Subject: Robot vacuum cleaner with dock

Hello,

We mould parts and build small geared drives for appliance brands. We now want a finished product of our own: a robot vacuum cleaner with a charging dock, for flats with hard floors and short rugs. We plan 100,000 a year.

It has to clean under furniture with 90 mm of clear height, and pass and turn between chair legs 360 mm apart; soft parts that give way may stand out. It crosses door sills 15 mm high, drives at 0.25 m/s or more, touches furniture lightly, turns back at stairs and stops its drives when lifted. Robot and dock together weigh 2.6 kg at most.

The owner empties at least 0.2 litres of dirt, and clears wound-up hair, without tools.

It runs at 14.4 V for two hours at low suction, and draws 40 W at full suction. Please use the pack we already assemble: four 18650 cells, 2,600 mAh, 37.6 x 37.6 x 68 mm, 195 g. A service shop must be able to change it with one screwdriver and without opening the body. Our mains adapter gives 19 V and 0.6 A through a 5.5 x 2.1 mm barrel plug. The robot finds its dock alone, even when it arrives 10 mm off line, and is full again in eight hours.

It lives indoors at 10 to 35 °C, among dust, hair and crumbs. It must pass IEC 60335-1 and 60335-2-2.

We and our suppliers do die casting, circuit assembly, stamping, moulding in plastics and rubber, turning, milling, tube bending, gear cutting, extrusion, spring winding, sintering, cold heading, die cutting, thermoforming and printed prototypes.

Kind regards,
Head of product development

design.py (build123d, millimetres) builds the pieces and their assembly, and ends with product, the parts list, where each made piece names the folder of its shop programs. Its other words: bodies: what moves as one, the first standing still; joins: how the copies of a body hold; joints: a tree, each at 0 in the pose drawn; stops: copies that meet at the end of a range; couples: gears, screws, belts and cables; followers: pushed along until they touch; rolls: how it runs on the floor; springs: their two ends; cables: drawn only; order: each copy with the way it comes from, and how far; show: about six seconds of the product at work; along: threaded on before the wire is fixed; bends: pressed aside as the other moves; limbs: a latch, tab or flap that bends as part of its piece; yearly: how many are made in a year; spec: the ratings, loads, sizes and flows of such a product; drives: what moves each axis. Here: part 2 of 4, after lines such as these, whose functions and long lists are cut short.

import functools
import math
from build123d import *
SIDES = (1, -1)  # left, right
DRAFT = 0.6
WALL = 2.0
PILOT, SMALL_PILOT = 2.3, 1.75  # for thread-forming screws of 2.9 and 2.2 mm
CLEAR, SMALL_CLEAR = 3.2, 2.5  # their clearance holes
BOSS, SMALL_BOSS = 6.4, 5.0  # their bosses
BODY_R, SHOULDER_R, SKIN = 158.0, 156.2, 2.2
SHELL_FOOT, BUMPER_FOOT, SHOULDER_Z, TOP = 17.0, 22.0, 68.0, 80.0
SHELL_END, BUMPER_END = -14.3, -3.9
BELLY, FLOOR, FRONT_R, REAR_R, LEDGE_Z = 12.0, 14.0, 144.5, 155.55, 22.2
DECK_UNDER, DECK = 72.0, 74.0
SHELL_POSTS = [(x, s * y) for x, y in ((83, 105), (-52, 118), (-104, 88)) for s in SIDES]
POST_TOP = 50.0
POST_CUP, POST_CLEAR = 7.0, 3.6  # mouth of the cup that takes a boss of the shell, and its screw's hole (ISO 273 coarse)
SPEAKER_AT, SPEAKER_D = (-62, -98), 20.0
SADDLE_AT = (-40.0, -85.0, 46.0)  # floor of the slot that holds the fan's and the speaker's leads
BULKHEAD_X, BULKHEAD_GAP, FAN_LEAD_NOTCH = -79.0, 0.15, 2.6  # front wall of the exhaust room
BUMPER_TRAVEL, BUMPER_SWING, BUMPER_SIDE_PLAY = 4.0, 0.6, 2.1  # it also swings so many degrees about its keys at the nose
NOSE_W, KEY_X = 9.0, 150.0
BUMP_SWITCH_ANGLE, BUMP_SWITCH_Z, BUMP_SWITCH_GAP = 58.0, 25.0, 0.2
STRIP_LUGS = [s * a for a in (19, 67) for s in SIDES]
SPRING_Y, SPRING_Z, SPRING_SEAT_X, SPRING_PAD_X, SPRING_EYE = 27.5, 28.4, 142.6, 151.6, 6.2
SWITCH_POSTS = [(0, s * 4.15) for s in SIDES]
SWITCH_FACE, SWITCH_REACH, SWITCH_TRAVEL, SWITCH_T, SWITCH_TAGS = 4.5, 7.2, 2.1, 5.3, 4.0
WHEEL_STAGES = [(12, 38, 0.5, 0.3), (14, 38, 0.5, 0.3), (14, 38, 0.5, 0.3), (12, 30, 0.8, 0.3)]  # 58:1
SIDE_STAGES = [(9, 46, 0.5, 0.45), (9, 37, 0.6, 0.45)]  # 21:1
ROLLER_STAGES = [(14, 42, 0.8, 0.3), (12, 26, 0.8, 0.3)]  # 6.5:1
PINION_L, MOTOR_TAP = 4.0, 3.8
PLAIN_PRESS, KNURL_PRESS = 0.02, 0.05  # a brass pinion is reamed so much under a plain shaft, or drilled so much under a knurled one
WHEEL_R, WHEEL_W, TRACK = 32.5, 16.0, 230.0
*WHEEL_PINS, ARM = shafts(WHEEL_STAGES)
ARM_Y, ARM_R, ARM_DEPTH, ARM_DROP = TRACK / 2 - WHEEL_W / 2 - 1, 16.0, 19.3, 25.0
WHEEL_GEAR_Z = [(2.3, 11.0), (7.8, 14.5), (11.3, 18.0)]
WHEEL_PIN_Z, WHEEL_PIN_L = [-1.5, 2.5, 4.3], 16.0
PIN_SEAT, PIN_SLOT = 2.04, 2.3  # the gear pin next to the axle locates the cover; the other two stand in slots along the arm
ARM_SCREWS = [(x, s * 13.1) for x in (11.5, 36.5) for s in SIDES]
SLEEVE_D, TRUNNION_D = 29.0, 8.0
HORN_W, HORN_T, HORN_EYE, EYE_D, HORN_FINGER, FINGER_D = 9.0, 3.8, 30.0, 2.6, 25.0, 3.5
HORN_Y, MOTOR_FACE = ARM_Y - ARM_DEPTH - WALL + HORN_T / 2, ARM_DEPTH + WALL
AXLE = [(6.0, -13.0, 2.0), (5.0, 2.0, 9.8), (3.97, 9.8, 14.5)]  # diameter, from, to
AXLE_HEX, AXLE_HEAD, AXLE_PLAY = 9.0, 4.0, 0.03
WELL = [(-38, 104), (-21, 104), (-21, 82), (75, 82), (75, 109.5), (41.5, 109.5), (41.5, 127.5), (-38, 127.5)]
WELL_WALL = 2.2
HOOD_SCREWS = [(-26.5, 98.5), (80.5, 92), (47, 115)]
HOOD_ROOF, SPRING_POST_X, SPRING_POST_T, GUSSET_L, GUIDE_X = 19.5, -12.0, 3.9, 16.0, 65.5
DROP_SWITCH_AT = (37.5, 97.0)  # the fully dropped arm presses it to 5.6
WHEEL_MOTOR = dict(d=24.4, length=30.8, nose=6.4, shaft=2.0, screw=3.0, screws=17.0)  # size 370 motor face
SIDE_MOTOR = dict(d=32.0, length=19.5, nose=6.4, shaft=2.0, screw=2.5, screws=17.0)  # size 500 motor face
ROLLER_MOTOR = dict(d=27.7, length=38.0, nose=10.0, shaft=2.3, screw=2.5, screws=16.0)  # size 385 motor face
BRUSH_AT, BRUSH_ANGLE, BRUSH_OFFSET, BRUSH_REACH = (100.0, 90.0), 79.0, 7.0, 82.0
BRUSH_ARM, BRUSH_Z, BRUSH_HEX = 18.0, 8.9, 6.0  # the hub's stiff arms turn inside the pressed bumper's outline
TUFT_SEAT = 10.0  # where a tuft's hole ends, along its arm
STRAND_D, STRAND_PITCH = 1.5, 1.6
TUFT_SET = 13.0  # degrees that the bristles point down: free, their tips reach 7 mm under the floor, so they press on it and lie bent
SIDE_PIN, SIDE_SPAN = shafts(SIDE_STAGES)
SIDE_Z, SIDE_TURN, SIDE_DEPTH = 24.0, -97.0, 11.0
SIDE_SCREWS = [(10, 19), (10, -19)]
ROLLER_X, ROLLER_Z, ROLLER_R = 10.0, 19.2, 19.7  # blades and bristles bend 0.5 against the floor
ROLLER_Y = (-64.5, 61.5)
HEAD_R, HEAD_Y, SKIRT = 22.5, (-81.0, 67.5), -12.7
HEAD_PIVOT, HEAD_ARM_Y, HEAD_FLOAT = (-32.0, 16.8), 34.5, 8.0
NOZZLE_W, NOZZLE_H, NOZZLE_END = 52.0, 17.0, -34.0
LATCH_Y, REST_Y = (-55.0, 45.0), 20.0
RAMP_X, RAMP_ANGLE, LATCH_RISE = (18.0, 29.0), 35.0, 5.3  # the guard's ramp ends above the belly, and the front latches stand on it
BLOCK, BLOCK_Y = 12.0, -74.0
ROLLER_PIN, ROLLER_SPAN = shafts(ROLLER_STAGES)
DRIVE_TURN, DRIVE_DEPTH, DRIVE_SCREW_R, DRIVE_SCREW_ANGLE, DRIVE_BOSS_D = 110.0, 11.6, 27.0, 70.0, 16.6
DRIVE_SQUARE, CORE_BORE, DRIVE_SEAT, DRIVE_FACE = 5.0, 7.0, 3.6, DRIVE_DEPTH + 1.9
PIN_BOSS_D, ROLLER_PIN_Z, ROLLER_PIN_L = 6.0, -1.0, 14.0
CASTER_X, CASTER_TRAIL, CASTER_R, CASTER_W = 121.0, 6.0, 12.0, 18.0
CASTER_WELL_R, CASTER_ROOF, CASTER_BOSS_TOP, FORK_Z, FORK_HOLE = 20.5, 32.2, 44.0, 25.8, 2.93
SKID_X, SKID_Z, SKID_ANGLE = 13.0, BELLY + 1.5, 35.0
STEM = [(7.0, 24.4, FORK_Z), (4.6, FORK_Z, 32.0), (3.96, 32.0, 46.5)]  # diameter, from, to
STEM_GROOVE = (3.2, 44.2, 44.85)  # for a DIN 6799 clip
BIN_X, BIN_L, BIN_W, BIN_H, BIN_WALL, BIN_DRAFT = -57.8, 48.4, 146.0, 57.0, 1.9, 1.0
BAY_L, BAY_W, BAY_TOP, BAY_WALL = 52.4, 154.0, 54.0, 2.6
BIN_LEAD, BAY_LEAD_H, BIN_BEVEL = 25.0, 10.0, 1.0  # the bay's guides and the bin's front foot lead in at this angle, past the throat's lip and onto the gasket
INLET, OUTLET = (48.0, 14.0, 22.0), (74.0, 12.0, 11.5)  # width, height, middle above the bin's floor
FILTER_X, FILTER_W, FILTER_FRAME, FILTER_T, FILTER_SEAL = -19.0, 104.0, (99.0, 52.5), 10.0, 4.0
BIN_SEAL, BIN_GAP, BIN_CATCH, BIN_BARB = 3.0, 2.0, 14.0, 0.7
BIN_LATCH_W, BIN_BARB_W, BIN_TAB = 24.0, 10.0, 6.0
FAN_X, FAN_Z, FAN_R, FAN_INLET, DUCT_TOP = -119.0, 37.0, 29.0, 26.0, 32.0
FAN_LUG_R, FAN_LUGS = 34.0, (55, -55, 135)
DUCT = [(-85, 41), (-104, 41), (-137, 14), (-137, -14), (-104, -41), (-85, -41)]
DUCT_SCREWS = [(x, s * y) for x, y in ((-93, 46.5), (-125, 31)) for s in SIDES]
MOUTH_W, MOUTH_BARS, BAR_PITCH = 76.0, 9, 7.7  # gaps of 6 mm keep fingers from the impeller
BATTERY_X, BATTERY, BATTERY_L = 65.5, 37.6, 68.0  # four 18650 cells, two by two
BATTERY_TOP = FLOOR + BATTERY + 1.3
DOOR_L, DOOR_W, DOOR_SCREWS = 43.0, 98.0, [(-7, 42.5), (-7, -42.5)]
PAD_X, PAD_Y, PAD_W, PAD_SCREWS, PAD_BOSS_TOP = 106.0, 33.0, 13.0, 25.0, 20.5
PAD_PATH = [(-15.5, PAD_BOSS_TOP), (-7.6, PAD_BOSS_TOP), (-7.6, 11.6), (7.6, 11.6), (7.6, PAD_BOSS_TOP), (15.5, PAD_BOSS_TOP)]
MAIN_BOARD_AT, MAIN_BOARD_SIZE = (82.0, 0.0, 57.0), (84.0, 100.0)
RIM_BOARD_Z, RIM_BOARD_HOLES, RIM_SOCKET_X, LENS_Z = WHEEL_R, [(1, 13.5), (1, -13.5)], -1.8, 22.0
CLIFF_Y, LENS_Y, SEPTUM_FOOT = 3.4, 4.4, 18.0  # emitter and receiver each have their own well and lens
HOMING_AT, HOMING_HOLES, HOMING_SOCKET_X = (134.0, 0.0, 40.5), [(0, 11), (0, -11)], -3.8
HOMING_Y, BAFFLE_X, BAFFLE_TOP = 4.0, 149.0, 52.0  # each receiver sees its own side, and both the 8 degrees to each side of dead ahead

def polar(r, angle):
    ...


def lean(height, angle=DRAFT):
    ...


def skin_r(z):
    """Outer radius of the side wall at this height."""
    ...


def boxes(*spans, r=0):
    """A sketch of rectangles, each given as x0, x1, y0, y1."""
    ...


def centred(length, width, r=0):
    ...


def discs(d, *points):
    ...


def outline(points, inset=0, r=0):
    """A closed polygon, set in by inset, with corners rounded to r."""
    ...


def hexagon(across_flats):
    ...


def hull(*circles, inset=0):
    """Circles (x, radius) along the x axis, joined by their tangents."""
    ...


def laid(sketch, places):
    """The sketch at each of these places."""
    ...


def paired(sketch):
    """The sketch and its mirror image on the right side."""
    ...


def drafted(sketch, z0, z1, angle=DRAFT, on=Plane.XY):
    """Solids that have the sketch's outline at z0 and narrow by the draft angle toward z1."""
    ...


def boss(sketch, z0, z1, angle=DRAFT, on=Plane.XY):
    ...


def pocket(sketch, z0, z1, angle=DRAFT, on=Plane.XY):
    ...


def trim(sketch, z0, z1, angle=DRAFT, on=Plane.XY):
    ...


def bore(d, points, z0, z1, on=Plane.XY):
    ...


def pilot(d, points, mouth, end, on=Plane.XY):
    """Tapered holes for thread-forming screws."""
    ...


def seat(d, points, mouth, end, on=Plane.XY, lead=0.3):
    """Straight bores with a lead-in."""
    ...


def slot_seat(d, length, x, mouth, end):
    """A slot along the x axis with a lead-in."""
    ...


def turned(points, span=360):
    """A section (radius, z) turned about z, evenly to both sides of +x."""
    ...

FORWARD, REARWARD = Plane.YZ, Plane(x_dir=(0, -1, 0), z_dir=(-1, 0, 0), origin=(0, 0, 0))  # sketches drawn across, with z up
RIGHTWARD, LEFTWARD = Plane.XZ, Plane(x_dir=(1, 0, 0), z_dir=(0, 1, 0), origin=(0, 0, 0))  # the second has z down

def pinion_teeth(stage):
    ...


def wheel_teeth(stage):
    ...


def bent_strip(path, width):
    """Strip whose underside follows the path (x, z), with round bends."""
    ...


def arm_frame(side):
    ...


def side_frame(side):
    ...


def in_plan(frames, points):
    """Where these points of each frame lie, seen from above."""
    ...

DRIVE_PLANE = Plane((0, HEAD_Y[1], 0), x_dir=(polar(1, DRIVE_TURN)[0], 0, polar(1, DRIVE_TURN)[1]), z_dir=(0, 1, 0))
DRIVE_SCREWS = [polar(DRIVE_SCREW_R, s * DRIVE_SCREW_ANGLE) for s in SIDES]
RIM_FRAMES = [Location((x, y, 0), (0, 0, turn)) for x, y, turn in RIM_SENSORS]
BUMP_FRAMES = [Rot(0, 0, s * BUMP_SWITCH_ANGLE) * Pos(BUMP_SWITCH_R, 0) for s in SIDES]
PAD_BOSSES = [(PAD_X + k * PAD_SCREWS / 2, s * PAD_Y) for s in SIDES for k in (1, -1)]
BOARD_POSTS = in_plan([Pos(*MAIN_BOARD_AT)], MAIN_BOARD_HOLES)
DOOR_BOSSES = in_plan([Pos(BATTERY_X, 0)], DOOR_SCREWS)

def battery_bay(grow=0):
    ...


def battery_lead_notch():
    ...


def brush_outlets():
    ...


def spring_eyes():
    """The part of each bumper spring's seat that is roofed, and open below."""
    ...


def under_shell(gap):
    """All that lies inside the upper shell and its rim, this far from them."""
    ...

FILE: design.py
def make_chassis():
    rear_x, pivot = SHELL_END - 0.4, (ROLLER_X + HEAD_PIVOT[0], ROLLER_Z + HEAD_PIVOT[1])
    bay, caster = lambda grow: Pos(BIN_X, 0) * centred(BAY_L + 2 * grow, BAY_W + 2 * grow, r=3 + grow), [(CASTER_X, 0)]
    bay_front, bay_rear = BIN_X + BAY_L / 2, BIN_X - BAY_L / 2
    hood_bosses = [(x, s * y) for x, y in HOOD_SCREWS for s in SIDES]
    side_bosses = in_plan([side_frame(s) for s in SIDES], SIDE_SCREWS)
    rim_bosses, homing_bosses = in_plan(RIM_FRAMES, RIM_BOARD_HOLES), in_plan([Pos(*HOMING_AT)], HOMING_HOLES)
    board_z, root = MAIN_BOARD_AT[2], FLOOR - 1
    front = [(0, BELLY), (136, BELLY), (FRONT_R, LEDGE_Z), (FRONT_R - 0.5, DECK_UNDER)]
    rear = [(0, BELLY), (138, BELLY), (REAR_R, 17.6)]
    seat_top, nose_x = SPRING_Z + SPRING_EYE / 2 + 1.8, skin_r(LEDGE_Z + WALL) - SKIN - BUMPER_TRAVEL - 0.1
    with BuildPart() as chassis:
        # Front half: floor, ramp and the wall behind the bumper, with the sensors' towers
        with BuildPart():
            boss(laid(boxes((-6.4, 14, -9.6, 9.6)), RIM_FRAMES), root, RIM_BOARD_Z)
            boss(discs(SMALL_BOSS + 0.2, *rim_bosses), root, RIM_BOARD_Z)
            boss(discs(BOSS + 0.4, *side_bosses), root, SIDE_Z + SIDE_DEPTH - WALL)
            boss(discs(2 * CASTER_WELL_R + 4.4, *caster), root, CASTER_ROOF + WALL)
            boss(discs(10.6, *SHELL_POSTS[:2]), root, POST_TOP + 1.5)
            boss(laid(boxes((-2, 2, -7, 7)), BUMP_FRAMES), root, BUMP_SWITCH_Z)
            add(turned([(0, root), (135.6, root), (FRONT_R - 1.2, LEDGE_Z), (FRONT_R - 1.2, DECK), (0, DECK)]), mode=Mode.INTERSECT)
            add(turned([*front, (FRONT_R - 1.9, DECK_UNDER), (FRONT_R - 2.4, 22.4), (135, FLOOR), (0, FLOOR)]))
            trim(boxes((rear_x - 2.1, 170, -170, 170)), 0, DECK)
        # Rear half, which closes the shell from below, and the step between the two
        with BuildPart():
            add(turned([*rear, (REAR_R, 19.7), (137.7, FLOOR), (0, FLOOR)]))
            trim(boxes((-170, rear_x - 0.9, -170, 170)), 0, DECK, 0)
        with BuildPart():
            add(turned([(135.6, root), (138, root), (154.5, 18.4), (153, DECK_UNDER - 2), (FRONT_R - 1.2, DECK_UNDER - 2), (FRONT_R - 1.2, LEDGE_Z + 0.1)]))
            trim(outline([(rear_x - 2.6, BELLY), (rear_x - 0.1, BELLY), (rear_x, LEDGE_Z), (rear_x - 0.5, DECK), (rear_x - 2, DECK)]), -170, 170, 0, RIGHTWARD)
        # Hooks, lugs and spring seats of the bumper, and the nose that keys and stops it
        boss(paired(boxes((BUMPER_END + 2.05, BUMPER_END + 4.55, FRONT_R - 1.5, 151))), LEDGE_Z, DECK_UNDER - 2)
        boss(laid(boxes((FRONT_R - 1, 151.2, -5, 5), r=1), [Rot(0, 0, angle) for angle in STRIP_LUGS]), LEDGE_Z, LEDGE_Z + WALL, 0)
        boss(boxes((FRONT_R - 1, nose_x, -NOSE_W / 2, NOSE_W / 2)), LEDGE_Z, LEDGE_Z + WALL, 0)
        boss(paired(boxes((SPRING_SEAT_X - 3, SPRING_PAD_X - BUMPER_TRAVEL - 0.2, SPRING_Y - 5.2, SPRING_Y + 5.2))) - discs(2 * FRONT_R - 2), LEDGE_Z, seat_top)
        pocket(paired(boxes((SPRING_SEAT_X + 2.5, 155, SPRING_Y - 3.3, SPRING_Y + 3.3))), seat_top, SPRING_Z - SPRING_EYE / 2)
        add(spring_eyes(), mode=Mode.SUBTRACT)
        # Shelves of the bump switches, whose edges stop the bumper as the plungers come home
        boss(laid(boxes((0, SWITCH_REACH - SWITCH_TRAVEL + 0.1, -6.8, 6.8)), BUMP_FRAMES), LEDGE_Z, BUMP_SWITCH_Z, 0)
        bore(2.3, in_plan(BUMP_FRAMES, SWITCH_POSTS), BUMP_SWITCH_Z, BUMP_SWITCH_Z - 1.7)
        # Notches in the front wall for switches, sensors and the side gearboxes
        pocket(laid(boxes((-3, 8, -7.5, 7.5)), BUMP_FRAMES), DECK_UNDER, BUMP_SWITCH_Z)
        pocket(laid(boxes((0, 20, -17.5, 17.5)), RIM_FRAMES), DECK_UNDER, RIM_BOARD_Z)
        pocket(boxes((135, 155, -16, 16)), DECK_UNDER, HOMING_AT[2] - 2)
        pocket(discs(29.4, *in_plan([side_frame(s) for s in SIDES], [(0, 0)])) + discs(10.4, *side_bosses) - discs(2 * FRONT_R - 8), DECK_UNDER, SIDE_Z + SIDE_DEPTH - WALL)
        pocket(laid(discs(28.4), [side_frame(s) * Pos(0, 0, -SIDE_Z) for s in SIDES]), SIDE_Z + SIDE_DEPTH - WALL, SIDE_Z - 0.3)
        # Light baffles between the homing receivers, and between each wall sensor's emitter and receiver
        boss(boxes((FRONT_R - 2, BAFFLE_X - 1, -0.9, 0.9), (BAFFLE_X - 1.8, BAFFLE_X, -NOSE_W / 2, NOSE_W / 2)), LEDGE_Z + 1, BAFFLE_TOP)
        boss(laid(boxes((7.3, 14.5, -0.8, 0.8)), RIM_FRAMES), LEDGE_Z, RIM_BOARD_Z + 7.5)
        # Wheel wells, with the lower halves of the arms' bearings
        boss(paired(outline(WELL) - outline(WELL, WELL_WALL)), root, WHEEL_R)
        boss(discs(BOSS + 0.2, *hood_bosses), root, WHEEL_R)
        boss(paired(boxes((-27.1, -25.9, 100, 105), (74, 79, 91.4, 92.6), (46.4, 47.6, 108.5, 113.5))), root, WHEEL_R - 6)
        pocket(paired(outline([(-35, 106.3), (-18, 106.3), (-18, 84.3), (59, 84.3), (59, 107.2), (39.2, 107.2), (39.2, 124.5), (-35, 124.5)])), BELLY, FLOOR + 0.5, 0)
        for side in SIDES:
            bore(SLEEVE_D + 0.4, [(ARM, 0)], 20, 26, Plane(arm_frame(side)))
            bore(TRUNNION_D + 0.4, [(ARM, 0)], -4, 0, Plane(arm_frame(side)))
        # Bin bay, and the fan's duct with bars across its mouth
        with BuildPart():
            boss(bay(BAY_WALL), root, BAY_TOP)
            boss(outline(DUCT) - outline(DUCT, 2.2), root, DUCT_TOP)
            pocket(bay(lean(BAY_TOP - FLOOR, BIN_DRAFT)), BAY_TOP, root, BIN_DRAFT)
            guides = [(x - 1.2, x + 1.2, BIN_W / 2 + 0.2, BAY_W / 2 + 2) for x in (BIN_X - 14, BIN_X + 14)] + [(BIN_X + BIN_L / 2 + 0.1, bay_front + 2, 53.8, 56.2)]
            with BuildPart():
                boss(paired(boxes(*guides)), root, BAY_TOP, BIN_DRAFT)
                pocket(Pos(BIN_X, 0) * centred(BAY_L + 1.6, BAY_W + 1.6), BAY_TOP, BAY_TOP - BAY_LEAD_H, BIN_LEAD)
            pocket(boxes((bay_rear - 4, bay_rear + 1, -MOUTH_W / 2 - 0.4, MOUTH_W / 2 + 0.4)), BAY_TOP, FLOOR + 5)
            pocket(boxes((bay_front - 1, bay_front + 4, -31, 31)), BAY_TOP, FLOOR + 9)
        boss(discs(BOSS + 0.2, *DUCT_SCREWS), root, DUCT_TOP)
        boss(laid(boxes((bay_rear - 5, bay_rear - 0.4, -0.9, 0.9)), GridLocations(0, BAR_PITCH, 1, MOUTH_BARS).locations), root, DUCT_TOP - 0.1)
        # Bulkheads from the bay to the shell, which leave the exhaust no way but the grille; the fan's lead passes in a notch
        with BuildPart():
            for start, top in ((BAY_W / 2 + 1.2, BAY_TOP), (BAY_W / 2 + 3.25, TOP)):
                boss(paired(boxes((BULKHEAD_X - BAY_WALL / 2, BULKHEAD_X + BAY_WALL / 2, start, 140))), root, top)
            add(under_shell(BULKHEAD_GAP), mode=Mode.INTERSECT)
            pocket(Pos(BULKHEAD_X, SADDLE_AT[1]) * centred(6, FAN_LEAD_NOTCH), DECK_UNDER, DECK_UNDER - FAN_LEAD_NOTCH, 0)
        boss(Pos(*SADDLE_AT[:2]) * boxes((-1.1, 1.1, -5, 6.5)), root, BAY_TOP - 0.5)
        pocket(Pos(*SADDLE_AT[:2]) * centred(6, 2.8), BAY_TOP, SADDLE_AT[2])
        # Opening, saddles and rests of the cleaning head
        pocket(boxes((-16.6, 40.4, -81.9, 81.9), (-23, -16, HEAD_Y[1] - 11, 81.9)), BELLY, FLOOR, 0)
        boss(paired(boxes((bay_front + 1.5, -16.7, HEAD_ARM_Y + 2.2, HEAD_ARM_Y + 5.4))), root, pivot[1] + 2.6)
        notch = discs(5.3, pivot) + outline([(pivot[0] - 2.65, pivot[1]), (pivot[0] + 2.65, pivot[1]), (pivot[0] + 2.8, pivot[1] + 3), (pivot[0] - 2.8, pivot[1] + 3)])
        pocket(notch, -45, 45, 0, RIGHTWARD)
        boss(paired(boxes((40.4, 45, REST_Y - 1, REST_Y + 1))), root, ROLLER_Z)
        # Battery bay, open below, with the seat of its door
        boss(Pos(BATTERY_X, 0) * centred(DOOR_L + 4.4, DOOR_W + 4.4, r=5), root, FLOOR + WALL, 0)
        boss(battery_bay(2.2), root, BATTERY_TOP + WALL)
        boss(discs(13.8, *DOOR_BOSSES), root, FLOOR + 4.6)
        boss(discs(BOSS, *DOOR_BOSSES), FLOOR, 27)
        pocket(Pos(BATTERY_X, 0) * centred(DOOR_L + 0.4, DOOR_W + 0.4, r=3), BELLY, FLOOR, 0)
        pocket(battery_bay(), FLOOR, BATTERY_TOP)
        add(battery_lead_notch(), mode=Mode.SUBTRACT)
        pocket(discs(10.2, *DOOR_BOSSES), FLOOR, FLOOR + 2.6, 0)
        pilot(PILOT, DOOR_BOSSES, FLOOR + 2.6, 25.5)
        # Caster well and the seats of the boards
        pocket(discs(2 * CASTER_WELL_R, *caster), BELLY, CASTER_ROOF)
        boss(discs(8.6, *caster), CASTER_ROOF + 1, CASTER_BOSS_TOP)
        seat(STEM[2][0] + 0.2, caster, CASTER_ROOF, CASTER_BOSS_TOP)
        for posts, start in ((BOARD_POSTS[:2], FLOOR), (BOARD_POSTS[2:], CASTER_ROOF)):
            boss(discs(BOSS + 1, *posts), start + 1, board_z)
            pocket(discs(4.2, *posts), start, board_z - 10.5)
        pilot(PILOT, BOARD_POSTS, board_z, board_z - 9)
        boss(discs(SMALL_BOSS, *homing_bosses), CASTER_ROOF + 1, HOMING_AT[2])
        pilot(SMALL_PILOT, homing_bosses, HOMING_AT[2], CASTER_ROOF + WALL)
        # Charge pads, the cliff sensors' twin wells, brush outputs and speaker
        boss(discs(SMALL_BOSS, *PAD_BOSSES), root, PAD_BOSS_TOP)
        pilot(SMALL_PILOT, PAD_BOSSES, PAD_BOSS_TOP, FLOOR - 0.4)
        pocket(paired(Pos(PAD_X, PAD_Y) * centred(15.8, PAD_W + 0.6)), BELLY, FLOOR, 0)
        pocket(laid(paired(boxes((-4.75, 7, LENS_Y - 3.6, LENS_Y + 3.6))), RIM_FRAMES), RIM_BOARD_Z, LENS_Z)
        pocket(laid(paired(boxes((-4.2, 5.5, LENS_Y - 3, LENS_Y + 2.5))), RIM_FRAMES), BELLY, LENS_Z)
        pocket(laid(boxes((-4.2, 5.5, -LENS_Y, LENS_Y)), RIM_FRAMES), BELLY, SEPTUM_FOOT)
        pocket(laid(paired(boxes((-0.6, 2.2, LENS_Y, 10.4))), RIM_FRAMES), RIM_BOARD_Z, RIM_BOARD_Z - 1.6)  # room for the wall sensors' leads
        pilot(SMALL_PILOT, rim_bosses, RIM_BOARD_Z, LEDGE_Z - 1)
        add(brush_outlets(), mode=Mode.SUBTRACT)
        boss(discs(SPEAKER_D + 3, SPEAKER_AT) - discs(SPEAKER_D + 0.2, SPEAKER_AT), root, FLOOR + 2.5, 0)
        bore(2, in_plan([Pos(*SPEAKER_AT)], [(0, 0), *(polar(5, 60 * k) for k in range(6))]), BELLY, FLOOR)
        # Counterbored posts for the shell's screws, and the pilots of the other bosses
        boss(discs(10.6, *SHELL_POSTS[2:]), root, POST_TOP + 1.5)
        pocket(discs(POST_CUP, *SHELL_POSTS), POST_TOP + 1.5, POST_TOP, 10 / 3)
        pocket(discs(7, *SHELL_POSTS), BELLY, POST_TOP - WALL)
        bore(POST_CLEAR, SHELL_POSTS, POST_TOP - WALL, POST_TOP)
        pilot(PILOT + 0.05, hood_bosses + DUCT_SCREWS, WHEEL_R, FLOOR)
        pilot(PILOT, side_bosses, SIDE_Z + SIDE_DEPTH - WALL, LEDGE_Z - 1)
    return chassis.part


def make_battery_door():
    with BuildPart() as door:
        boss(centred(DOOR_L, DOOR_W, r=3), BELLY, FLOOR, 0)
        boss(discs(9.8, *DOOR_SCREWS), FLOOR, FLOOR + 2.6, 0)
        bore(6.2, DOOR_SCREWS, BELLY, FLOOR + 0.6)
        bore(CLEAR, DOOR_SCREWS, BELLY, FLOOR + 2.6)
    return door.part


def make_cliff_lens():
    with BuildPart() as lens:
        boss(boxes((-4.5, 6.75, -3.35, 3.35), r=1), 0, 1.5, 0)
    return lens.part


def make_charge_pad():
    with BuildPart() as pad:
        add(bent_strip(PAD_PATH, PAD_W))
        bore(SMALL_CLEAR, [(k * PAD_SCREWS / 2, 0) for k in (1, -1)], FLOOR, PAD_BOSS_TOP + 1)
    return pad.part


# ---------------------------------------------------------------- gears


def pinion(stage, hole):
    with BuildPart() as gear:
        boss(pinion_teeth(stage), 0, PINION_L, 0)
        seat(hole, [], PINION_L, 0)
    return gear.part


def compound_gear(wheel_stage, pinion_stage, length, face, pin):
    with BuildPart() as gear:
        boss(pinion_teeth(pinion_stage), 0, length - face, 0)
        boss(wheel_teeth(wheel_stage), length - face, length, 0)
        seat(pin + 0.1, [], 0, length)
    return gear.part


def make_wheel_pinion():
    return pinion(WHEEL_STAGES[0], WHEEL_MOTOR["shaft"] - 0.04)


def make_side_pinion():
    return pinion(SIDE_STAGES[0], SIDE_MOTOR["shaft"] - KNURL_PRESS)


def make_roller_pinion():
    return pinion(ROLLER_STAGES[0], ROLLER_MOTOR["shaft"] - PLAIN_PRESS)


def make_wheel_gear():
    return compound_gear(*WHEEL_STAGES[1:3], WHEEL_GEAR_Z[1][1] - WHEEL_GEAR_Z[1][0], 3, 2)


def make_wheel_third_gear():
    return compound_gear(*WHEEL_STAGES[2:4], WHEEL_GEAR_Z[0][1] - WHEEL_GEAR_Z[0][0], 3, 2)


def make_side_gear():
    return compound_gear(*SIDE_STAGES, 7.7, 3, 2)


def make_roller_gear():
    return compound_gear(*ROLLER_STAGES, 9, 3.4, 3)


def make_wheel_output_gear():
    knurl, start, end = AXLE[1]
    with BuildPart() as gear:
        boss(wheel_teeth(WHEEL_STAGES[3]), 2.5, 7.5, 0)
        pocket(discs(16.6), 7.5, 5, 0)
        boss(discs(9.4), 5, end)
        boss(discs(9.4), start + 0.2, 2.5, 0)
        seat(knurl - 0.08, [], start + 0.2, end)
    return gear.part


def make_side_output_gear():
    with BuildPart() as gear:
        boss(wheel_teeth(SIDE_STAGES[1]), 2, 5.8, 0)
        boss(discs(10), 2, 1.7, 0)
        boss(discs(7.2), 2, -12.3, 0.55)
        boss(hexagon(BRUSH_HEX), -12.3, -16.7)
        boss(discs(3), 5.8, SIDE_DEPTH + 1.8, 0.55)
        pilot(PILOT + 0.05, [], -16.7, 3.5)
    return gear.part


def make_roller_output_gear():
    with BuildPart() as gear:
        boss(wheel_teeth(ROLLER_STAGES[1]), 2.5, 7.3, 0)
        pocket(discs(13), 7.3, 4.8, 0)
        boss(discs(13), 2.5, 2.1, 0)
        boss(discs(9.88), 2.5, -3.5, 0.55)
        pocket(centred(DRIVE_SQUARE + 0.3, DRIVE_SQUARE + 0.3), -3.5, 2)
    return gear.part


# ---------------------------------------------------------------- wheel arms


def motor_screws(motor, x):
    return [(x, s * motor["screws"] / 2) for s in SIDES]


def make_arm_case():
    shape = lambda inset: hull((0, ARM_R), (ARM, ARM_R), inset=inset)
    with BuildPart() as case:
        boss(shape(0), ARM_DEPTH, 0)
        pocket(shape(1.8), ARM_DEPTH, WALL)
        boss(discs(SMALL_BOSS - 0.4, *ARM_SCREWS), 1, ARM_DEPTH)
        pocket(discs(2.2, *ARM_SCREWS), 0, 6.5)
        pilot(SMALL_PILOT, ARM_SCREWS, ARM_DEPTH, 8)
        # Seat of the axle's outer bush
        boss(discs(12.6), 0, -3, 0)
        seat(8.96, [], WALL, -2, lead=1.1)
        bore(7, [], -3, 0)
        # Seats of the gear pins
        boss(discs(4.4, (WHEEL_PINS[0], 0)), 0, -3, 0)
        for x, (low, _), pin_z in zip(WHEEL_PINS, WHEEL_GEAR_Z, WHEEL_PIN_Z):
            boss(discs(4.4, (x, 0)), 1, low - 0.15)
            seat(1.98, [(x, 0)], low - 0.15, pin_z)
        # Trunnion and its thrust shoulder
        boss(discs(TRUNNION_D + 3, (ARM, 0)), 0, -1, 0)
        boss(discs(TRUNNION_D, (ARM, 0)), 0, -4.5)
        pocket(discs(TRUNNION_D - 3.6, (ARM, 0)), -4.5, 0)
    return case.part


def arm_cover(side):
    shape = lambda inset: hull((0, ARM_R), (ARM, ARM_R), inset=inset)
    face = ARM_DEPTH + WALL
    horn = boxes((ARM - HORN_W / 2, ARM + HORN_W / 2, 0, HORN_EYE)) + discs(HORN_W, (ARM, HORN_EYE))
    with BuildPart() as cover:
        boss(shape(0) + horn, ARM_DEPTH, face, 0)
        boss(horn - shape(-0.3), ARM_DEPTH, face - HORN_T, 2)
        boss(discs(FINGER_D, (ARM, HORN_FINGER)), ARM_DEPTH, 7)
        pocket(discs(EYE_D, (ARM, HORN_EYE)), face - HORN_T, face)
        # Grease lip, and seats of the inner bush and the gear pins
        boss(shape(1.95) - shape(3) - discs(SMALL_BOSS + 0.6, *ARM_SCREWS), ARM_DEPTH, ARM_DEPTH - 1, 0)
        boss(discs(10.6), ARM_DEPTH, 10)
        seat(6.96, [], 10, 14, lead=1.1)
        pocket(discs(5.4), 14, ARM_DEPTH)
        for x, (_, high), pin_z in zip(WHEEL_PINS, WHEEL_GEAR_Z, WHEEL_PIN_Z):
            mouth, end = high + 0.15, pin_z + WHEEL_PIN_L + 0.05
            boss(discs(4.4, (x, 0)), ARM_DEPTH, mouth)
            if x == WHEEL_PINS[0]:
                seat(PIN_SEAT, [(x, 0)], mouth, end)
            else:
                slot_seat(PIN_SEAT, PIN_SLOT, x, mouth, end)
        # Motor sleeve, which is the arm's inner journal
        boss(discs(SLEEVE_D, (ARM, 0)) - discs(WHEEL_MOTOR["d"] + 0.2, (ARM, 0)), face, face + 7)
        bore(WHEEL_MOTOR["nose"] + 0.1, [(ARM, 0)], ARM_DEPTH, face)
        bore(CLEAR, motor_screws(WHEEL_MOTOR, ARM), ARM_DEPTH, face)
        with Locations(*[(x, y, face) for x, y in ARM_SCREWS]):
            CounterSinkHole(SMALL_CLEAR / 2, 2, WALL + 0.01, 90)
        if side < 0:
            mirror(about=Plane.XZ, mode=Mode.REPLACE)
    return cover.part


def make_left_arm_cover():
    return arm_cover(1)


def make_right_arm_cover():
    return arm_cover(-1)


def make_axle():
    with BuildPart() as axle:
        boss(hexagon(AXLE_HEX), AXLE[0][1] - AXLE_HEAD, AXLE[0][1], 0)
        for d, start, end in AXLE:
            boss(discs(d - AXLE_PLAY * (d == AXLE[0][0])), start, end, 0)
        chamfer(axle.edges().sort_by(Axis.Z)[-1], 0.3)
    return axle.part


@functools.cache
def make_wheel_hub():
    outer, inner, rim = -WHEEL_W - 1, -1, WHEEL_R - 4
    with BuildPart() as hub:
        boss(discs(2 * rim) + laid(boxes((rim - 1, rim + 1, -1, 1)), PolarLocations(0, 12).locations), inner, outer)
        pocket(discs(2 * rim - 4), inner, outer + WALL)
        boss(laid(boxes((4, rim - 1.5, -0.7, 0.7)), PolarLocations(0, 6).locations), outer + 1, -7)
        boss(discs(14), outer + 1, AXLE[0][1] + WALL)
        boss(discs(10.2), outer + 1, -3.25)
        pocket(hexagon(AXLE_HEX + 0.1), outer, AXLE[0][1])
        seat(AXLE[0][0] - 0.08, [], AXLE[0][1], inner)
        pocket(discs(AXLE[0][0] + 0.06), -3.25, AXLE[0][1] + 3.5)
    return hub.part


def make_tyre():
    middle, blocks = -WHEEL_W / 2 - 1, 20
    with BuildPart() as tyre:
        for way, stagger in ((1, 0), (-1, 180 / blocks)):
            boss(discs(2 * WHEEL_R), middle, middle + way * WHEEL_W / 2, 1)
            pocket(laid(boxes((WHEEL_R - 1.6, WHEEL_R + 2, -1.8, 1.8)), PolarLocations(0, blocks, stagger).locations), middle + way * WHEEL_W / 2, middle + way * 0.5, 1)
        add(make_wheel_hub(), mode=Mode.SUBTRACT)
        bore(2 * WHEEL_R - 10, [], middle - WHEEL_W, middle + WHEEL_W)
    return tyre.part


def hood_room(inset):
    (x0, y0), (x1, y1) = WELL[0], WELL[6]
    with BuildPart(mode=Mode.PRIVATE) as room:
        boss(boxes((x0 + inset, x1 - inset, y0 + inset, y1 - inset)), 0, WHEEL_R + 4.5 - inset)
        fillet(room.edges().filter_by(Axis.Y).group_by(Axis.Z)[-1], 18 - inset)
        boss(outline(WELL, inset), 0, HOOD_ROOF - inset)
    return room.part


def hood_bearings():
    inner = drafted(discs(SLEEVE_D + 0.4, (ARM, 0)), -WELL[2][1] + 1, -WELL[2][1] - 3, 0, RIGHTWARD)
    return inner + drafted(discs(TRUNNION_D + 0.4, (ARM, 0)), -ARM_Y, -ARM_Y - 4, 0, RIGHTWARD)


def hood_post():
    return drafted(boxes((SPRING_POST_X - 8, SPRING_POST_X + 2, HORN_Y - 1.7, HORN_Y + 1.7)), HOOD_ROOF - WALL, HORN_EYE + 4)[0]


def hood(side):
    """Upper half of a wheel well; z = 0 at the arm's pivot."""
    stop_x = ARM - lean(HOOD_ROOF, ARM_DROP) - HORN_W / 2 / math.cos(math.radians(ARM_DROP))
    nose = [(0, HOOD_ROOF - 1), (-0.15, HORN_EYE + 3.5), (-5.5, HORN_EYE + 3.5), (-5.5, HORN_EYE + 1.2), (-SPRING_POST_T, HORN_EYE + 1.2), (-3.75, HOOD_ROOF), (-3.75, HOOD_ROOF - 1)]
    gusset = [(-1, HOOD_ROOF - 1), (GUSSET_L, HOOD_ROOF - 1), (GUSSET_L, HOOD_ROOF + 0.6), (1, HORN_EYE - 3.8), (-1, HORN_EYE - 3.8)]
    with BuildPart() as cover:
        add(hood_room(0))
        lugs = discs(7.6, *HOOD_SCREWS) + boxes((-30.3, -20, 98.5, 105), (-26.5, -20, 94.7, 105), (74, 80.5, 88.2, 95.8), (40.5, 50.8, 108.5, 115), (40.5, 47, 108.5, 118.8))
        boss(lugs, 0, WALL, 0)
        add(hood_room(WALL), mode=Mode.SUBTRACT)
        bore(CLEAR, HOOD_SCREWS, 0, WALL)
        add(hood_bearings(), mode=Mode.SUBTRACT)
        # Pad that carries the robot on the arm, and the slot whose end stops the horn
        boss(boxes((1, 4, HORN_Y + 3, ARM_Y - 3)), HOOD_ROOF - 1, ARM_R, 0)
        pocket(boxes((stop_x, ARM + 5.5, HORN_Y - 2.4, HORN_Y + 2.6), (ARM - 3, ARM + 3, HORN_Y, ARM_Y - 6)), HOOD_ROOF - WALL - 1, HOOD_ROOF, 0)
        bore(2.3, in_plan([Pos(*DROP_SWITCH_AT)], SWITCH_POSTS), HOOD_ROOF - WALL, HOOD_ROOF)
        # Guide for the rim sensor's lead
        boss(boxes(*[(GUIDE_X + k * 1.2, GUIDE_X + k * 2.5, 97, 103) for k in (1, -1)]), HOOD_ROOF, HOOD_ROOF + 5)
        # Hook for the spring, over a window, and the gusset that takes the spring's pull into the roof
        rib = drafted(Pos(SPRING_POST_X, HORN_Y) * boxes((-2, GUSSET_L, -1, 1)), HOOD_ROOF - 1, HORN_EYE)[0]
        add(rib & drafted(Pos(SPRING_POST_X, 0) * outline(gusset), -70, -100, 0, RIGHTWARD)[0])
        add(hood_post() & drafted(Pos(SPRING_POST_X, 0) * outline(nose), -70, -100, 0, RIGHTWARD)[0])
        add(hood_post() & drafted(boxes((SPRING_POST_X - 6.3, SPRING_POST_X - 3.75, 70, 100)), 0, HOOD_ROOF + 0.5, 0)[0], mode=Mode.SUBTRACT)
        if side < 0:
            mirror(about=Plane.XZ, mode=Mode.REPLACE)
    return cover.part


def make_left_hood():
    return hood(1)


def make_right_hood():
    return hood(-1)


# ---------------------------------------------------------------- caster


def make_caster_fork():
    ear, foot = CASTER_W / 2 + 0.3, CASTER_R - 4
    skid = [(SKID_X + lean(FORK_Z - SKID_Z), FORK_Z), (SKID_X, SKID_Z), (SKID_X - lean(SKID_Z - foot, 90 - SKID_ANGLE), foot)]
    with BuildPart() as fork:
        with BuildPart():
            boss(paired(boxes((-16, 16, ear - 0.2, ear + 2.6))), FORK_Z, CASTER_R - 5)
            trim(outline([(-13, FORK_Z), *skid, (-9.5, foot)]), -20, 20, 0, RIGHTWARD)
        boss(discs(36), FORK_Z, FORK_Z + WALL, 0)
        boss(discs(9), FORK_Z + 1, STEM[1][2])
        seat(STEM[1][0] - 0.08, [], FORK_Z, STEM[1][2])
        bore(FORK_HOLE, [(-CASTER_TRAIL, CASTER_R)], -20, 20, RIGHTWARD)
    return fork.part


def make_caster_roller():
    half = CASTER_W / 2 - 0.1
    with BuildPart() as roller:
        with BuildSketch(Plane.XZ):
            with BuildLine():
                ThreePointArc((CASTER_R - 2.5, -half), (CASTER_R, 0), (CASTER_R - 2.5, half))
                Polyline((CASTER_R - 2.5, half), (1.6 + lean(half), half), (1.6, 0), (1.6 + lean(half), -half), (CASTER_R - 2.5, -half))
            make_face()
        revolve(axis=Axis.Z)
        for way in (1, -1):
            pocket(discs(2 * CASTER_R - 7.6) - discs(6.8), way * half, way * 1)
    return roller.part


def make_caster_stem():
    with BuildPart() as stem:
        for d, start, end in STEM:
            boss(discs(d), start, end, 0)
        chamfer(stem.edges().sort_by(Axis.Z)[-1], 0.3)
        pocket(discs(8) - discs(STEM_GROOVE[0]), *STEM_GROOVE[1:], 0)
    return stem.part


# ---------------------------------------------------------------- side brushes


def side_outline(inset=0):
    return hull((0, 13.6), (SIDE_SPAN, 16.5), inset=inset)


def side_lugs():
    return discs(8, *SIDE_SCREWS) + boxes((SIDE_SCREWS[0][0] - 4, SIDE_SCREWS[0][0] + 4, -SIDE_SCREWS[0][1], SIDE_SCREWS[0][1]))


def make_side_case():
    with BuildPart() as case:
        boss(side_outline(), SIDE_DEPTH, 0)
        boss(side_lugs(), SIDE_DEPTH, SIDE_DEPTH - WALL, 0)
        pocket(side_outline(1.5), SIDE_DEPTH, 1.6)
        boss(discs(11), 0, -11.5)
        pocket(discs(7.4), 1.6, -11.5, 0.55)
        boss(discs(4.4, (SIDE_PIN, 0)), 0, -3, 0)
        seat(1.98, [(SIDE_PIN, 0)], 1.6, -2)
        bore(CLEAR, SIDE_SCREWS, SIDE_DEPTH - WALL, SIDE_DEPTH)
    return case.part


def make_side_cover():
    face = SIDE_DEPTH + WALL
    with BuildPart() as cover:
        boss(side_outline() + side_lugs(), SIDE_DEPTH, face, 0)
        boss(side_outline(1.65) - side_outline(2.7), SIDE_DEPTH, SIDE_DEPTH - 1, 0)
        boss(discs(4.4, (SIDE_PIN, 0)), SIDE_DEPTH, 9.6, 0)
        boss(discs(6.4), face, face + 1.2, 0)
        seat(2.04, [(SIDE_PIN, 0)], 9.6, 12.05)
        seat(3.1, [], SIDE_DEPTH, face)
        bore(SIDE_MOTOR["nose"] + 0.1, [(SIDE_SPAN, 0)], SIDE_DEPTH, face)
        bore(2.7, motor_screws(SIDE_MOTOR, SIDE_SPAN), SIDE_DEPTH, face)
        bore(CLEAR, SIDE_SCREWS, SIDE_DEPTH, face)
    return cover.part


def brush_hub(side):
    """The hexagon carries the torque; the thread-forming screw only keeps the hub on. The cone below rides over rug edges."""
    top = BELLY - 0.4
    with BuildPart() as hub:
        add(turned([(0, 3.2), (6.5, 3.2), (11.8, 8.2), (12, top), (0, top)]))
        boss(laid(boxes((6, BRUSH_ARM, BRUSH_OFFSET - 2.5, BRUSH_OFFSET + 2.5)), PolarLocations(0, 2).locations), top, BRUSH_Z - 2.6)
        add(turned([(5.3, top), (5.4, 5.7), (6.4, 5.7), (9.9, 9), (10, top)]), mode=Mode.SUBTRACT)
        pocket(hexagon(BRUSH_HEX + 0.15), top, SIDE_Z - 16.7)
        bore(6.2, [], 3.2, 5.7)
        bore(CLEAR, [], 3.2, top)
        for plane in (FORWARD, REARWARD):
            pocket(discs(3.15, (BRUSH_OFFSET, BRUSH_Z)), BRUSH_ARM, TUFT_SEAT, DRAFT, plane)
        if side > 0:
            mirror(about=Plane.XZ, mode=Mode.REPLACE)
    return hub.part


def make_left_brush_hub():
    return brush_hub(1)


def make_right_brush_hub():
    return brush_hub(-1)


def make_tuft():
    """A bundle of nylon bristles with its fused root, as it lies bent on the floor."""
    start = BRUSH_ARM + 1.5
    length = BRUSH_REACH - start
    bend = (STRAND_D + STRAND_PITCH) / 2 - BRUSH_Z + lean(length, TUFT_SET)
    height = lambda u: BRUSH_Z - lean(u * length, TUFT_SET) + bend * u**2
    with BuildPart() as tuft:
        boss(discs(3.1, (0, BRUSH_Z)), BRUSH_ARM, TUFT_SEAT + 1, DRAFT, FORWARD)
        boss(Pos(0, BRUSH_Z) * centred(5, 3.6, r=0.8), BRUSH_ARM, start, 0, FORWARD)
        for strand in GridLocations(STRAND_PITCH, STRAND_PITCH, 3, 2).locations:
            loft([FORWARD.offset(start + u * length) * Pos(0, height(u)) * strand * discs(STRAND_D).face() for u in (0, 0.5, 1)])
    return tuft.part

# ---------------------------------------------------------------- cleaning head


def tunnel(inset):
    r, splay = HEAD_R - inset, 0.15 if inset else -0.15
    with BuildSketch(mode=Mode.PRIVATE) as section:
        with BuildLine():
            Polyline((-r, 0), (-r - splay, SKIRT), (r + splay, SKIRT), (r, 0))
            ThreePointArc((r, 0), (0, r), (-r, 0))
        make_face()
    return drafted(section.sketch, -HEAD_Y[1], -HEAD_Y[0], 0, RIGHTWARD)[0]


def tunnel_room():
    return tunnel(SKIN) & drafted(boxes((-30, 30, HEAD_Y[0] + WALL, HEAD_Y[1] - WALL)), SKIRT, 30)[0]


def nozzle(inset):
    return Pos(0, HEAD_PIVOT[1]) * centred(NOZZLE_W - 2 * inset, NOZZLE_H - 2 * inset, r=5 - inset)


def nozzle_room():
    return drafted(nozzle(1.8), -NOZZLE_END, 4, DRAFT, REARWARD)[0]


def head_arm_slabs():
    return drafted(paired(boxes((-40, 0, HEAD_ARM_Y - 1.7, HEAD_ARM_Y + 1.7))), 0, 25)


def ramp(inset=0):
    """Foot and top (x, z) of the guard's climbing ramp: its underside, or with inset the face that lies on the head."""
    foot, top = RAMP_X
    rise = lean(top - foot, RAMP_ANGLE) + inset / math.cos(math.radians(RAMP_ANGLE))
    return [(foot - lean(inset, RAMP_ANGLE / 2), SKIRT - WALL + inset), (top, SKIRT - WALL + rise)]


def make_head():
    px, pz = HEAD_PIVOT
    with BuildPart() as head:
        add(tunnel(0))
        ends = boxes((-30, 30, HEAD_Y[0], HEAD_Y[1] + 5))
        add(drafted(ends, 0, 30)[0] + drafted(ends, 0, SKIRT)[0], mode=Mode.INTERSECT)
        pocket(outline([*ramp(WALL), (RAMP_X[1], SKIRT)]), -90, 90, 0, RIGHTWARD)
        boss(nozzle(0), -NOZZLE_END, 2, -DRAFT, REARWARD)
        # Arms and trunnions, rests, and ledges for the guard's latches
        arm = drafted(outline([(-HEAD_R + 0.1, 0), (px - 3.3, pz - 2.5), (px - 3.3, pz), (px - 3, pz + 3.3), (-8, pz + 3.3), (-8, 0)]), -45, 45, 0, RIGHTWARD)[0]
        add([slab & arm for slab in head_arm_slabs()])
        for side in SIDES:
            boss(discs(5, HEAD_PIVOT), side * HEAD_ARM_Y, side * (HEAD_ARM_Y + 6), 0, RIGHTWARD)
        boss(paired(boxes((HEAD_R - 1.5, 31.7, REST_Y - 4, REST_Y + 4))), 0, 2.4, 0)
        boss(boxes(*[(-HEAD_R - 1.4, 0, y - 5, y + 5) for y in LATCH_Y]), 0, 2, 0)
        boss(boxes(*[(HEAD_R - 3, HEAD_R + 1.5, y + k * 2.2 - 0.8, y + k * 2.2 + 0.8) for y in LATCH_Y for k in (1, -1)]), 0, 2 + LATCH_RISE)
        # Bosses for the gear case
        for x, y in DRIVE_SCREWS:
            web = Rot(0, 0, math.degrees(math.atan2(y, x))) * boxes((HEAD_R - 1, DRIVE_SCREW_R, -1.1, 1.1))
            boss(discs(6.2, (x, y)) + web, -10, 0, DRAFT, DRIVE_PLANE)
        add(tunnel_room(), mode=Mode.SUBTRACT)
        add(nozzle_room(), mode=Mode.SUBTRACT)
        pilot(PILOT, DRIVE_SCREWS, 0, -8.5, DRIVE_PLANE)
        bore(DRIVE_BOSS_D + 0.2, [], 0, -3, DRIVE_PLANE)
        pocket(discs(PIN_BOSS_D + 0.4, (ROLLER_PIN, 0)), 0, -3, 2, DRIVE_PLANE)
        # Cross wall that seats the bearing block
        add(drafted(boxes((-30, 30, BLOCK_Y - 0.2, BLOCK_Y + 2.2)), HEAD_R, -BLOCK / 2)[0] & tunnel(1))
        pocket(boxes((-BLOCK / 2 - 0.25, BLOCK / 2 + 0.25, BLOCK_Y - 1, BLOCK_Y + 3)), -BLOCK / 2, BLOCK / 2 + 0.1)
    return head.part


def drive_outline(inset=0):
    return hull((0, 13.3), (ROLLER_PIN, 19.9), (ROLLER_SPAN, 15), inset=inset)


def drive_lugs(d):
    x, y = DRIVE_SCREWS[0]
    return discs(d, *DRIVE_SCREWS) + boxes((x - d / 2, x + d / 2, -y, y))


def make_drive_case():
    with BuildPart() as case:
        boss(drive_outline(), 0, DRIVE_DEPTH)
        boss(drive_lugs(8), 0, WALL, 0)
        pocket(drive_outline(1.9), DRIVE_DEPTH, WALL)
        boss(discs(DRIVE_BOSS_D), 0, -3, 0)
        seat(12.96, [], WALL, -3, lead=2.1)
        boss(discs(PIN_BOSS_D, (ROLLER_PIN, 0)), 0, -WALL, 0)  # also clocks the case in the head
        seat(2.96, [(ROLLER_PIN, 0)], WALL, ROLLER_PIN_Z)
        bore(ROLLER_MOTOR["nose"] + 0.1, [(ROLLER_SPAN, 0)], 0, WALL)
        bore(2.7, motor_screws(ROLLER_MOTOR, ROLLER_SPAN), 0, WALL)
        bore(CLEAR, DRIVE_SCREWS, 0, WALL)
    return case.part


def make_drive_cover():
    face = DRIVE_FACE
    with BuildPart() as cover:
        boss(drive_outline(0.1) + drive_lugs(9.6), DRIVE_DEPTH, face, 0)
        boss(discs(9.6, *DRIVE_SCREWS), DRIVE_DEPTH, WALL)
        pocket(discs(6.4, *DRIVE_SCREWS), face, DRIVE_SEAT)
        bore(CLEAR, DRIVE_SCREWS, WALL, face)
        boss((drive_outline(2.05) - drive_outline(3.1)) - boxes((0, 2 * ROLLER_PIN, -30, 30)), DRIVE_DEPTH, DRIVE_DEPTH - 1, 0)
        boss(boxes((-8.8, -7, -3, 3)), DRIVE_DEPTH, 7.5)  # keeps the output gear in its bush
        boss(discs(PIN_BOSS_D, (ROLLER_PIN, 0)), face, face + 0.5, 0)
        seat(3.04, [(ROLLER_PIN, 0)], DRIVE_DEPTH, ROLLER_PIN_Z + ROLLER_PIN_L + 0.05)
    return cover.part


def make_guard():
    under, edge = SKIRT - WALL, HEAD_R + 3.4
    latch = [(edge, SKIRT - 1), (edge - 0.5, 5.4), (HEAD_R + 1.9, 5.4), (HEAD_R + 0.6, 3.15), (HEAD_R + 0.6, 2.6), (HEAD_R + 1.6, 1.9), (HEAD_R + 1.75, SKIRT - 1)]
    with BuildPart() as guard:
        # Plate and ramp, which a sill pushes up, and notches where the ramp passes the head's rests
        boss(outline([(-edge, SKIRT), (-edge, under), *ramp(), *ramp(WALL)[::-1]]), 0.2 - HEAD_Y[1], -HEAD_Y[0], 0, RIGHTWARD)
        pocket(paired(boxes((RAMP_X[1] - 2, RAMP_X[1] + 1, REST_Y - 1.8, REST_Y + 1.8))), under, 0, 0)
        # Spigot inside the head, higher where the ramp cuts the head's wall back
        boss(boxes((-20.2, 20.2, HEAD_Y[0] + 2.2, HEAD_Y[1] - 2.2)) - boxes((-18.6, 18.6, HEAD_Y[0] + 3.8, HEAD_Y[1] - 3.4)), SKIRT, SKIRT + 2.5, 0)
        boss(boxes((18.6, 20.2, HEAD_Y[0] + 2.2, HEAD_Y[1] - 2.2)), SKIRT + 2.5, SKIRT + 4.5, 2)
        pocket(boxes((-15.5, 15.5, ROLLER_Y[0] - 2.6, ROLLER_Y[1] + 2.6), r=2), under, SKIRT, 0)
        # Stop behind and under the bearing block, and the rib that carries the scraper
        boss(boxes((-5, 5, BLOCK_Y - 3.4, BLOCK_Y - 0.25)), SKIRT, -2.5)
        boss(boxes((-1, 1, BLOCK_Y - 1, BLOCK_Y + 4)), SKIRT, -BLOCK / 2 - 0.1)
        boss(boxes((-20.6, -19, *ROLLER_Y)), under, under - 1.8, 0)
        # Four latches, each over a window; their 55 degree ramps hold a jammed roller's 7 N, and let go at a pull of some 35 N
        for turn, rise in ((0, LATCH_RISE), (180, 0)):
            hook = Location((0, 0, rise), (0, 0, turn)) * drafted(outline(latch), -90, 90, 0, RIGHTWARD)[0]
            add([slab & hook for slab in latch_slabs()])
            pocket(guard_windows(turn), under, SKIRT + rise, 0)
    return guard.part


def latch_slabs():
    return drafted(boxes(*[(-30, 30, y - 4, y + 4) for y in LATCH_Y]), SKIRT, 6 + LATCH_RISE)


def guard_windows(turn):
    return laid(boxes((HEAD_R - 0.7, HEAD_R + 1.75, -4, 4)), [Location((0, y, 0), (0, 0, turn)) for y in LATCH_Y])


def make_scraper():
    with BuildPart() as scraper:
        boss(centred(ROLLER_Y[1] - ROLLER_Y[0], 4.2), 0, 1, 0)
    return scraper.part


T_SLOT = [(10, -1.3), (8, -1.3), (8, -2.4), (6, -2.4), (6, 2.4), (8, 2.4), (8, 1.3), (10, 1.3)]
CORE_OUTLINE = [(x * c - y * s, x * s + y * c) for c, s in ((1, 0), (0, 1), (-1, 0), (0, -1)) for x, y in [(10, -4), *T_SLOT, (10, 4)]]
CORE_HOLE = [(a * CORE_BORE / 2, b * CORE_BORE / 2) for a, b in ((1, 1), (-1, 1), (-1, -1), (1, -1))]
STRIP_FOOT = [(10, 1.2), (7.9, 1.2), (7.9, 2.3), (6.1, 2.3), (6.1, -2.3), (7.9, -2.3), (7.9, -1.2), (10, -1.2)]
BLADE_OUTLINE = [*STRIP_FOOT, (ROLLER_R, -0.4), (ROLLER_R, 0.4)]
ROLLER_L = ROLLER_Y[1] - ROLLER_Y[0]


def make_roller_core():
    with BuildPart() as core:
        boss(outline(CORE_OUTLINE) - outline(CORE_HOLE), 0, ROLLER_L, 0)
    return core.part


def make_roller_blade():
    with BuildPart() as blade:
        boss(outline(BLADE_OUTLINE), 0.1, ROLLER_L - 0.1, 0)
    return blade.part


def make_bristle_strip():
    with BuildPart() as strip:
        boss(outline(STRIP_FOOT), 0.1, ROLLER_L - 0.1, 0)
        boss(discs(2.2, *[(0, 4 + 5 * k) for k in range(25)]), 10, ROLLER_R - 0.1, -4, FORWARD)
    return strip.part


def make_drive_cap():
    with BuildPart() as cap:
        boss(discs(25), 0, WALL, 0)
        boss(centred(CORE_BORE + 0.06, CORE_BORE + 0.06), 0, -2.5, 0)
        boss(centred(CORE_BORE + 0.06, CORE_BORE + 0.06), -2.5, -9)
        boss(centred(DRIVE_SQUARE, DRIVE_SQUARE), WALL, WALL + 4.5)
        pocket(discs(2.6), -9, 4.5)
    return cap.part


def make_idle_cap():
    with BuildPart() as cap:
        boss(discs(25), 0, WALL, 0)
        boss(discs(4.2), WALL, WALL + 0.6, 0)
        boss(centred(CORE_BORE + 0.06, CORE_BORE + 0.06), 0, -2.5, 0)
        boss(centred(CORE_BORE + 0.06, CORE_BORE + 0.06), -2.5, -9)
        seat(2.96, [], WALL + 0.6, -6.2)
    return cap.part


def make_bearing_block():
    """Seat of a 683 ball bearing."""
    with BuildPart() as block:
        boss(centred(BLOCK, BLOCK, r=2), 0, 6.9)
        seat(6.96, [], 0, 3)
        bore(5.4, [], 0, 3.6)
    return block.part


def make_throat():
    """z runs rearward from the face of the bin bay's wall. The lip leans as the bin's wall does, and is pressed 0.5 all round."""
    tilt = -DRAFT - BIN_DRAFT
    sections = lambda rows: [Location((0, 0, z), (tilt * (z > 0), 0, 0)) * centred(NOZZLE_W + 2 * grow, NOZZLE_H + 2 * grow, r=5 + grow).face() for z, grow in rows]
    with BuildPart() as throat:
        loft(sections([(-8.5, 1.4), (-0.7, 1.6), (4.5, 3.6)]), ruled=True)
        boss(centred(NOZZLE_W + 16, NOZZLE_H + 15, r=5), -1.5, 0, 0)
        loft(sections([(-8.5, 0), (-0.7, -0.15), (4.5, 2.2)]), ruled=True, mode=Mode.SUBTRACT)
    return throat.part


# ---------------------------------------------------------------- bin and fan


BIN_FLANGE = BIN_W / 2 + lean(BIN_H, BIN_DRAFT) + 2


def bin_window(size):
    return Pos(0, size[2]) * centred(*size[:2], r=3)


def bin_outline(z, grow=0):
    grow += lean(z, BIN_DRAFT)
    return centred(BIN_L + 2 * grow, BIN_W + 2 * grow, r=4 + grow)


def make_bin():
    half, toe = FILTER_W / 2, BIN_L / 2 - BIN_BEVEL
    with BuildPart() as tub:
        boss(bin_outline(BIN_H), BIN_H, 0, BIN_DRAFT)
        pocket(outline([(toe, 0), (BIN_L, 0), (toe + lean(BAY_LEAD_H, BIN_LEAD), BAY_LEAD_H)]), -BIN_W, BIN_W, 0, RIGHTWARD)
        boss(bin_outline(BIN_H, 2), BIN_H - WALL, BIN_H, 0)
        boss(paired(boxes(*[(x - 0.7, x + 0.7, BIN_W / 2, BIN_FLANGE) for x in (-3.3, 0, 3.3)])), BIN_H - WALL, BIN_H - BIN_CATCH)  # for the cover's latches
        with BuildPart(mode=Mode.SUBTRACT):
            boss(bin_outline(BIN_H, -BIN_WALL), BIN_H, BIN_WALL, BIN_DRAFT)
            # The filter's slot: seats behind its frame, side walls for its seal, and lips before the foam
            pocket(paired(boxes((-30, FILTER_X, FILTER_FRAME[0] / 2 - 2.7, FILTER_FRAME[0] / 2 - 0.4), (-30, FILTER_X + 16.7, half, half + 2.3), (FILTER_X + 14.4, FILTER_X + 16.7, half - 6, half + 1))), 0, BIN_H, 0.55)
        pocket(bin_window(INLET), BIN_L / 2 - 3, BIN_L, 0, FORWARD)
        pocket(bin_window(OUTLET), BIN_L / 2 - 3, BIN_L, 0, REARWARD)
    return tub.part


BIN_CATCH_Z = -BIN_GAP - BIN_CATCH - 0.05


def bin_latch_slots():
    return drafted(paired(boxes((-BIN_BARB_W / 2, BIN_BARB_W / 2, BIN_FLANGE - 1.3, BIN_FLANGE + 3))), 1.8, BIN_CATCH_Z)


def make_bin_cover():
    """z = 0 at its underside."""
    flange, catch, tip = BIN_FLANGE, BIN_CATCH_Z, BIN_FLANGE - 0.1 - BIN_BARB
    leg = [(flange + 1.8, 0), (flange + 1.35, catch - BIN_TAB), (flange + 0.35, catch - BIN_TAB), (flange + 0.15, -0.6), (flange - 0.45, 0)]
    barb = [(flange + 0.8, catch), (flange + 0.8, catch - 3.6), (tip, catch - 0.45), (tip, catch)]
    with BuildPart() as cover:
        boss(bin_outline(BIN_H, 2) + paired(boxes((-BIN_LATCH_W / 2, BIN_LATCH_W / 2, flange - 2, flange + 1.8))), 0, 1.8, 0)
        # Lips inside the rim, the rib that carries the seal's push to the latches, and two finger grips
        boss((bin_outline(BIN_H, -BIN_WALL - 0.25) - bin_outline(BIN_H, -BIN_WALL - 1.6)) - boxes((-30, 30, -58, 58)), 0, -BIN_GAP - 2)
        boss(boxes((-1.3, 0.2, 2 - BIN_W / 2, BIN_W / 2 - 2)), 0, -12)
        boss(paired(boxes((3.4, 21.6, 6.4, 35.6), r=6.6)), 0, -10, 3)
        pocket(paired(boxes((5, 20, 8, 34), r=5)), 1.8, -8.3, 3)
        # Each latch has two tapered legs, a barb between them and a finger tab; 4 N on the tab frees it, at 0.6% of strain
        legs = drafted(outline(leg), -20, 20, 0, FORWARD)[0] & drafted(centred(BIN_LATCH_W, 200), 0, catch - BIN_TAB)[0]
        for turn in (0, 180):
            add([Rot(0, 0, turn) * solid for solid in (legs, *drafted(outline(barb), 0.3 - BIN_BARB_W / 2, BIN_BARB_W / 2 - 0.3, 0, FORWARD))])
        add(bin_latch_slots(), mode=Mode.SUBTRACT)
    return cover.part


def make_bin_seal():
    with BuildPart() as seal:
        filter_roof = boxes((-BIN_L / 2, FILTER_X + 16.7, -FILTER_W / 2 - 3, FILTER_W / 2 + 3))
        boss(bin_outline(BIN_H, 1.4) - bin_outline(BIN_H, -BIN_WALL) + filter_roof, 0, BIN_SEAL, 0)
    return seal.part


def make_outlet_gasket():
    with BuildPart() as gasket:
        boss(Pos(0, 1) * centred(OUTLET[0] + 15, OUTLET[1] + 12, r=3) - centred(OUTLET[0] + 1, OUTLET[1] + 1, r=3), 0, 3, 0)
    return gasket.part


def make_inlet_flap():
    """Glued along its upper edge; 100 Pa bends it 5 mm open."""
    with BuildPart() as flap:
        boss(Pos(0, 2) * centred(INLET[0] + 6, INLET[1] + 10, r=2), 0, 0.08, 0)
    return flap.part


def make_foam_filter():
    with BuildPart() as foam:
        boss(centred(FILTER_W, BIN_H - BIN_WALL), 0, 5, 0)
    return foam.part


def make_pleated_filter():
    width, height = FILTER_FRAME
    pleats = [(4 * k, 1 + 8 * (k % 2)) for k in range(-12, 13)]
    with BuildPart() as cartridge:
        boss(centred(width, height) - centred(width - 6, height - 5), 0, FILTER_T, 0)
        boss(outline([(x, z - 0.4) for x, z in pleats] + [(x, z + 0.4) for x, z in pleats[::-1]]), -height / 2 + 1, height / 2 - 1, 0, RIGHTWARD)
    return cartridge.part


def make_filter_seal():
    """Foam tape round the frame's sides and foot, which the slot squeezes by a third; the bin seal closes its top."""
    x, y = FILTER_FRAME[0] / 2, FILTER_FRAME[1] / 2
    with BuildPart() as seal:
        boss(boxes((-x - FILTER_SEAL, x + FILTER_SEAL, -y - FILTER_SEAL, y)) - boxes((-x, x, -y, y + 1)), 0, FILTER_T, 0)
    return seal.part


def fan_lugs():
    return [polar(FAN_LUG_R, angle) for angle in FAN_LUGS]


def make_duct_cover():
    bay_rear, top = BIN_X - BAY_L / 2, DUCT_TOP + WALL
    face = lambda z: bay_rear - lean(z - FLOOR, BIN_DRAFT)
    lugs = in_plan([Pos(FAN_X, 0)], fan_lugs())
    with BuildPart() as cover:
        boss(outline([(bay_rear - 2.8, 52), (-100, 52), (-148, 27), (-148, -27), (-100, -52), (bay_rear - 2.8, -52)], r=2), DUCT_TOP, top, 0)
        boss((outline(DUCT, 2.3) - outline(DUCT, 3.4)) & boxes((-140, bay_rear - 5, -50, 50)), DUCT_TOP, DUCT_TOP - 2, 0)
        # Plate that closes the bay's rear wall above the mouth
        wall = [(face(DUCT_TOP), DUCT_TOP), (face(BAY_TOP), BAY_TOP), (face(BAY_TOP) - 1.5, BAY_TOP), (bay_rear - 2.45, top), (bay_rear - 4, top), (bay_rear - 4, DUCT_TOP)]
        add(drafted(outline(wall), -50, 50, 0, RIGHTWARD)[0] & drafted(boxes((-100, -70, -MOUTH_W / 2, MOUTH_W / 2)), DUCT_TOP, BAY_TOP)[0])
        boss(discs(BOSS, *lugs), top, FAN_Z + 5)
        pilot(PILOT, lugs, FAN_Z + 5, top - 0.4)
        bore(FAN_INLET + 1, [(FAN_X, 0)], DUCT_TOP, top)
        bore(CLEAR, DUCT_SCREWS, DUCT_TOP, top)
    return cover.part


def make_fan_ring():
    with BuildPart() as ring:
        boss(discs(42) - discs(FAN_INLET + 2), 0, 4.5, 0)
    return ring.part
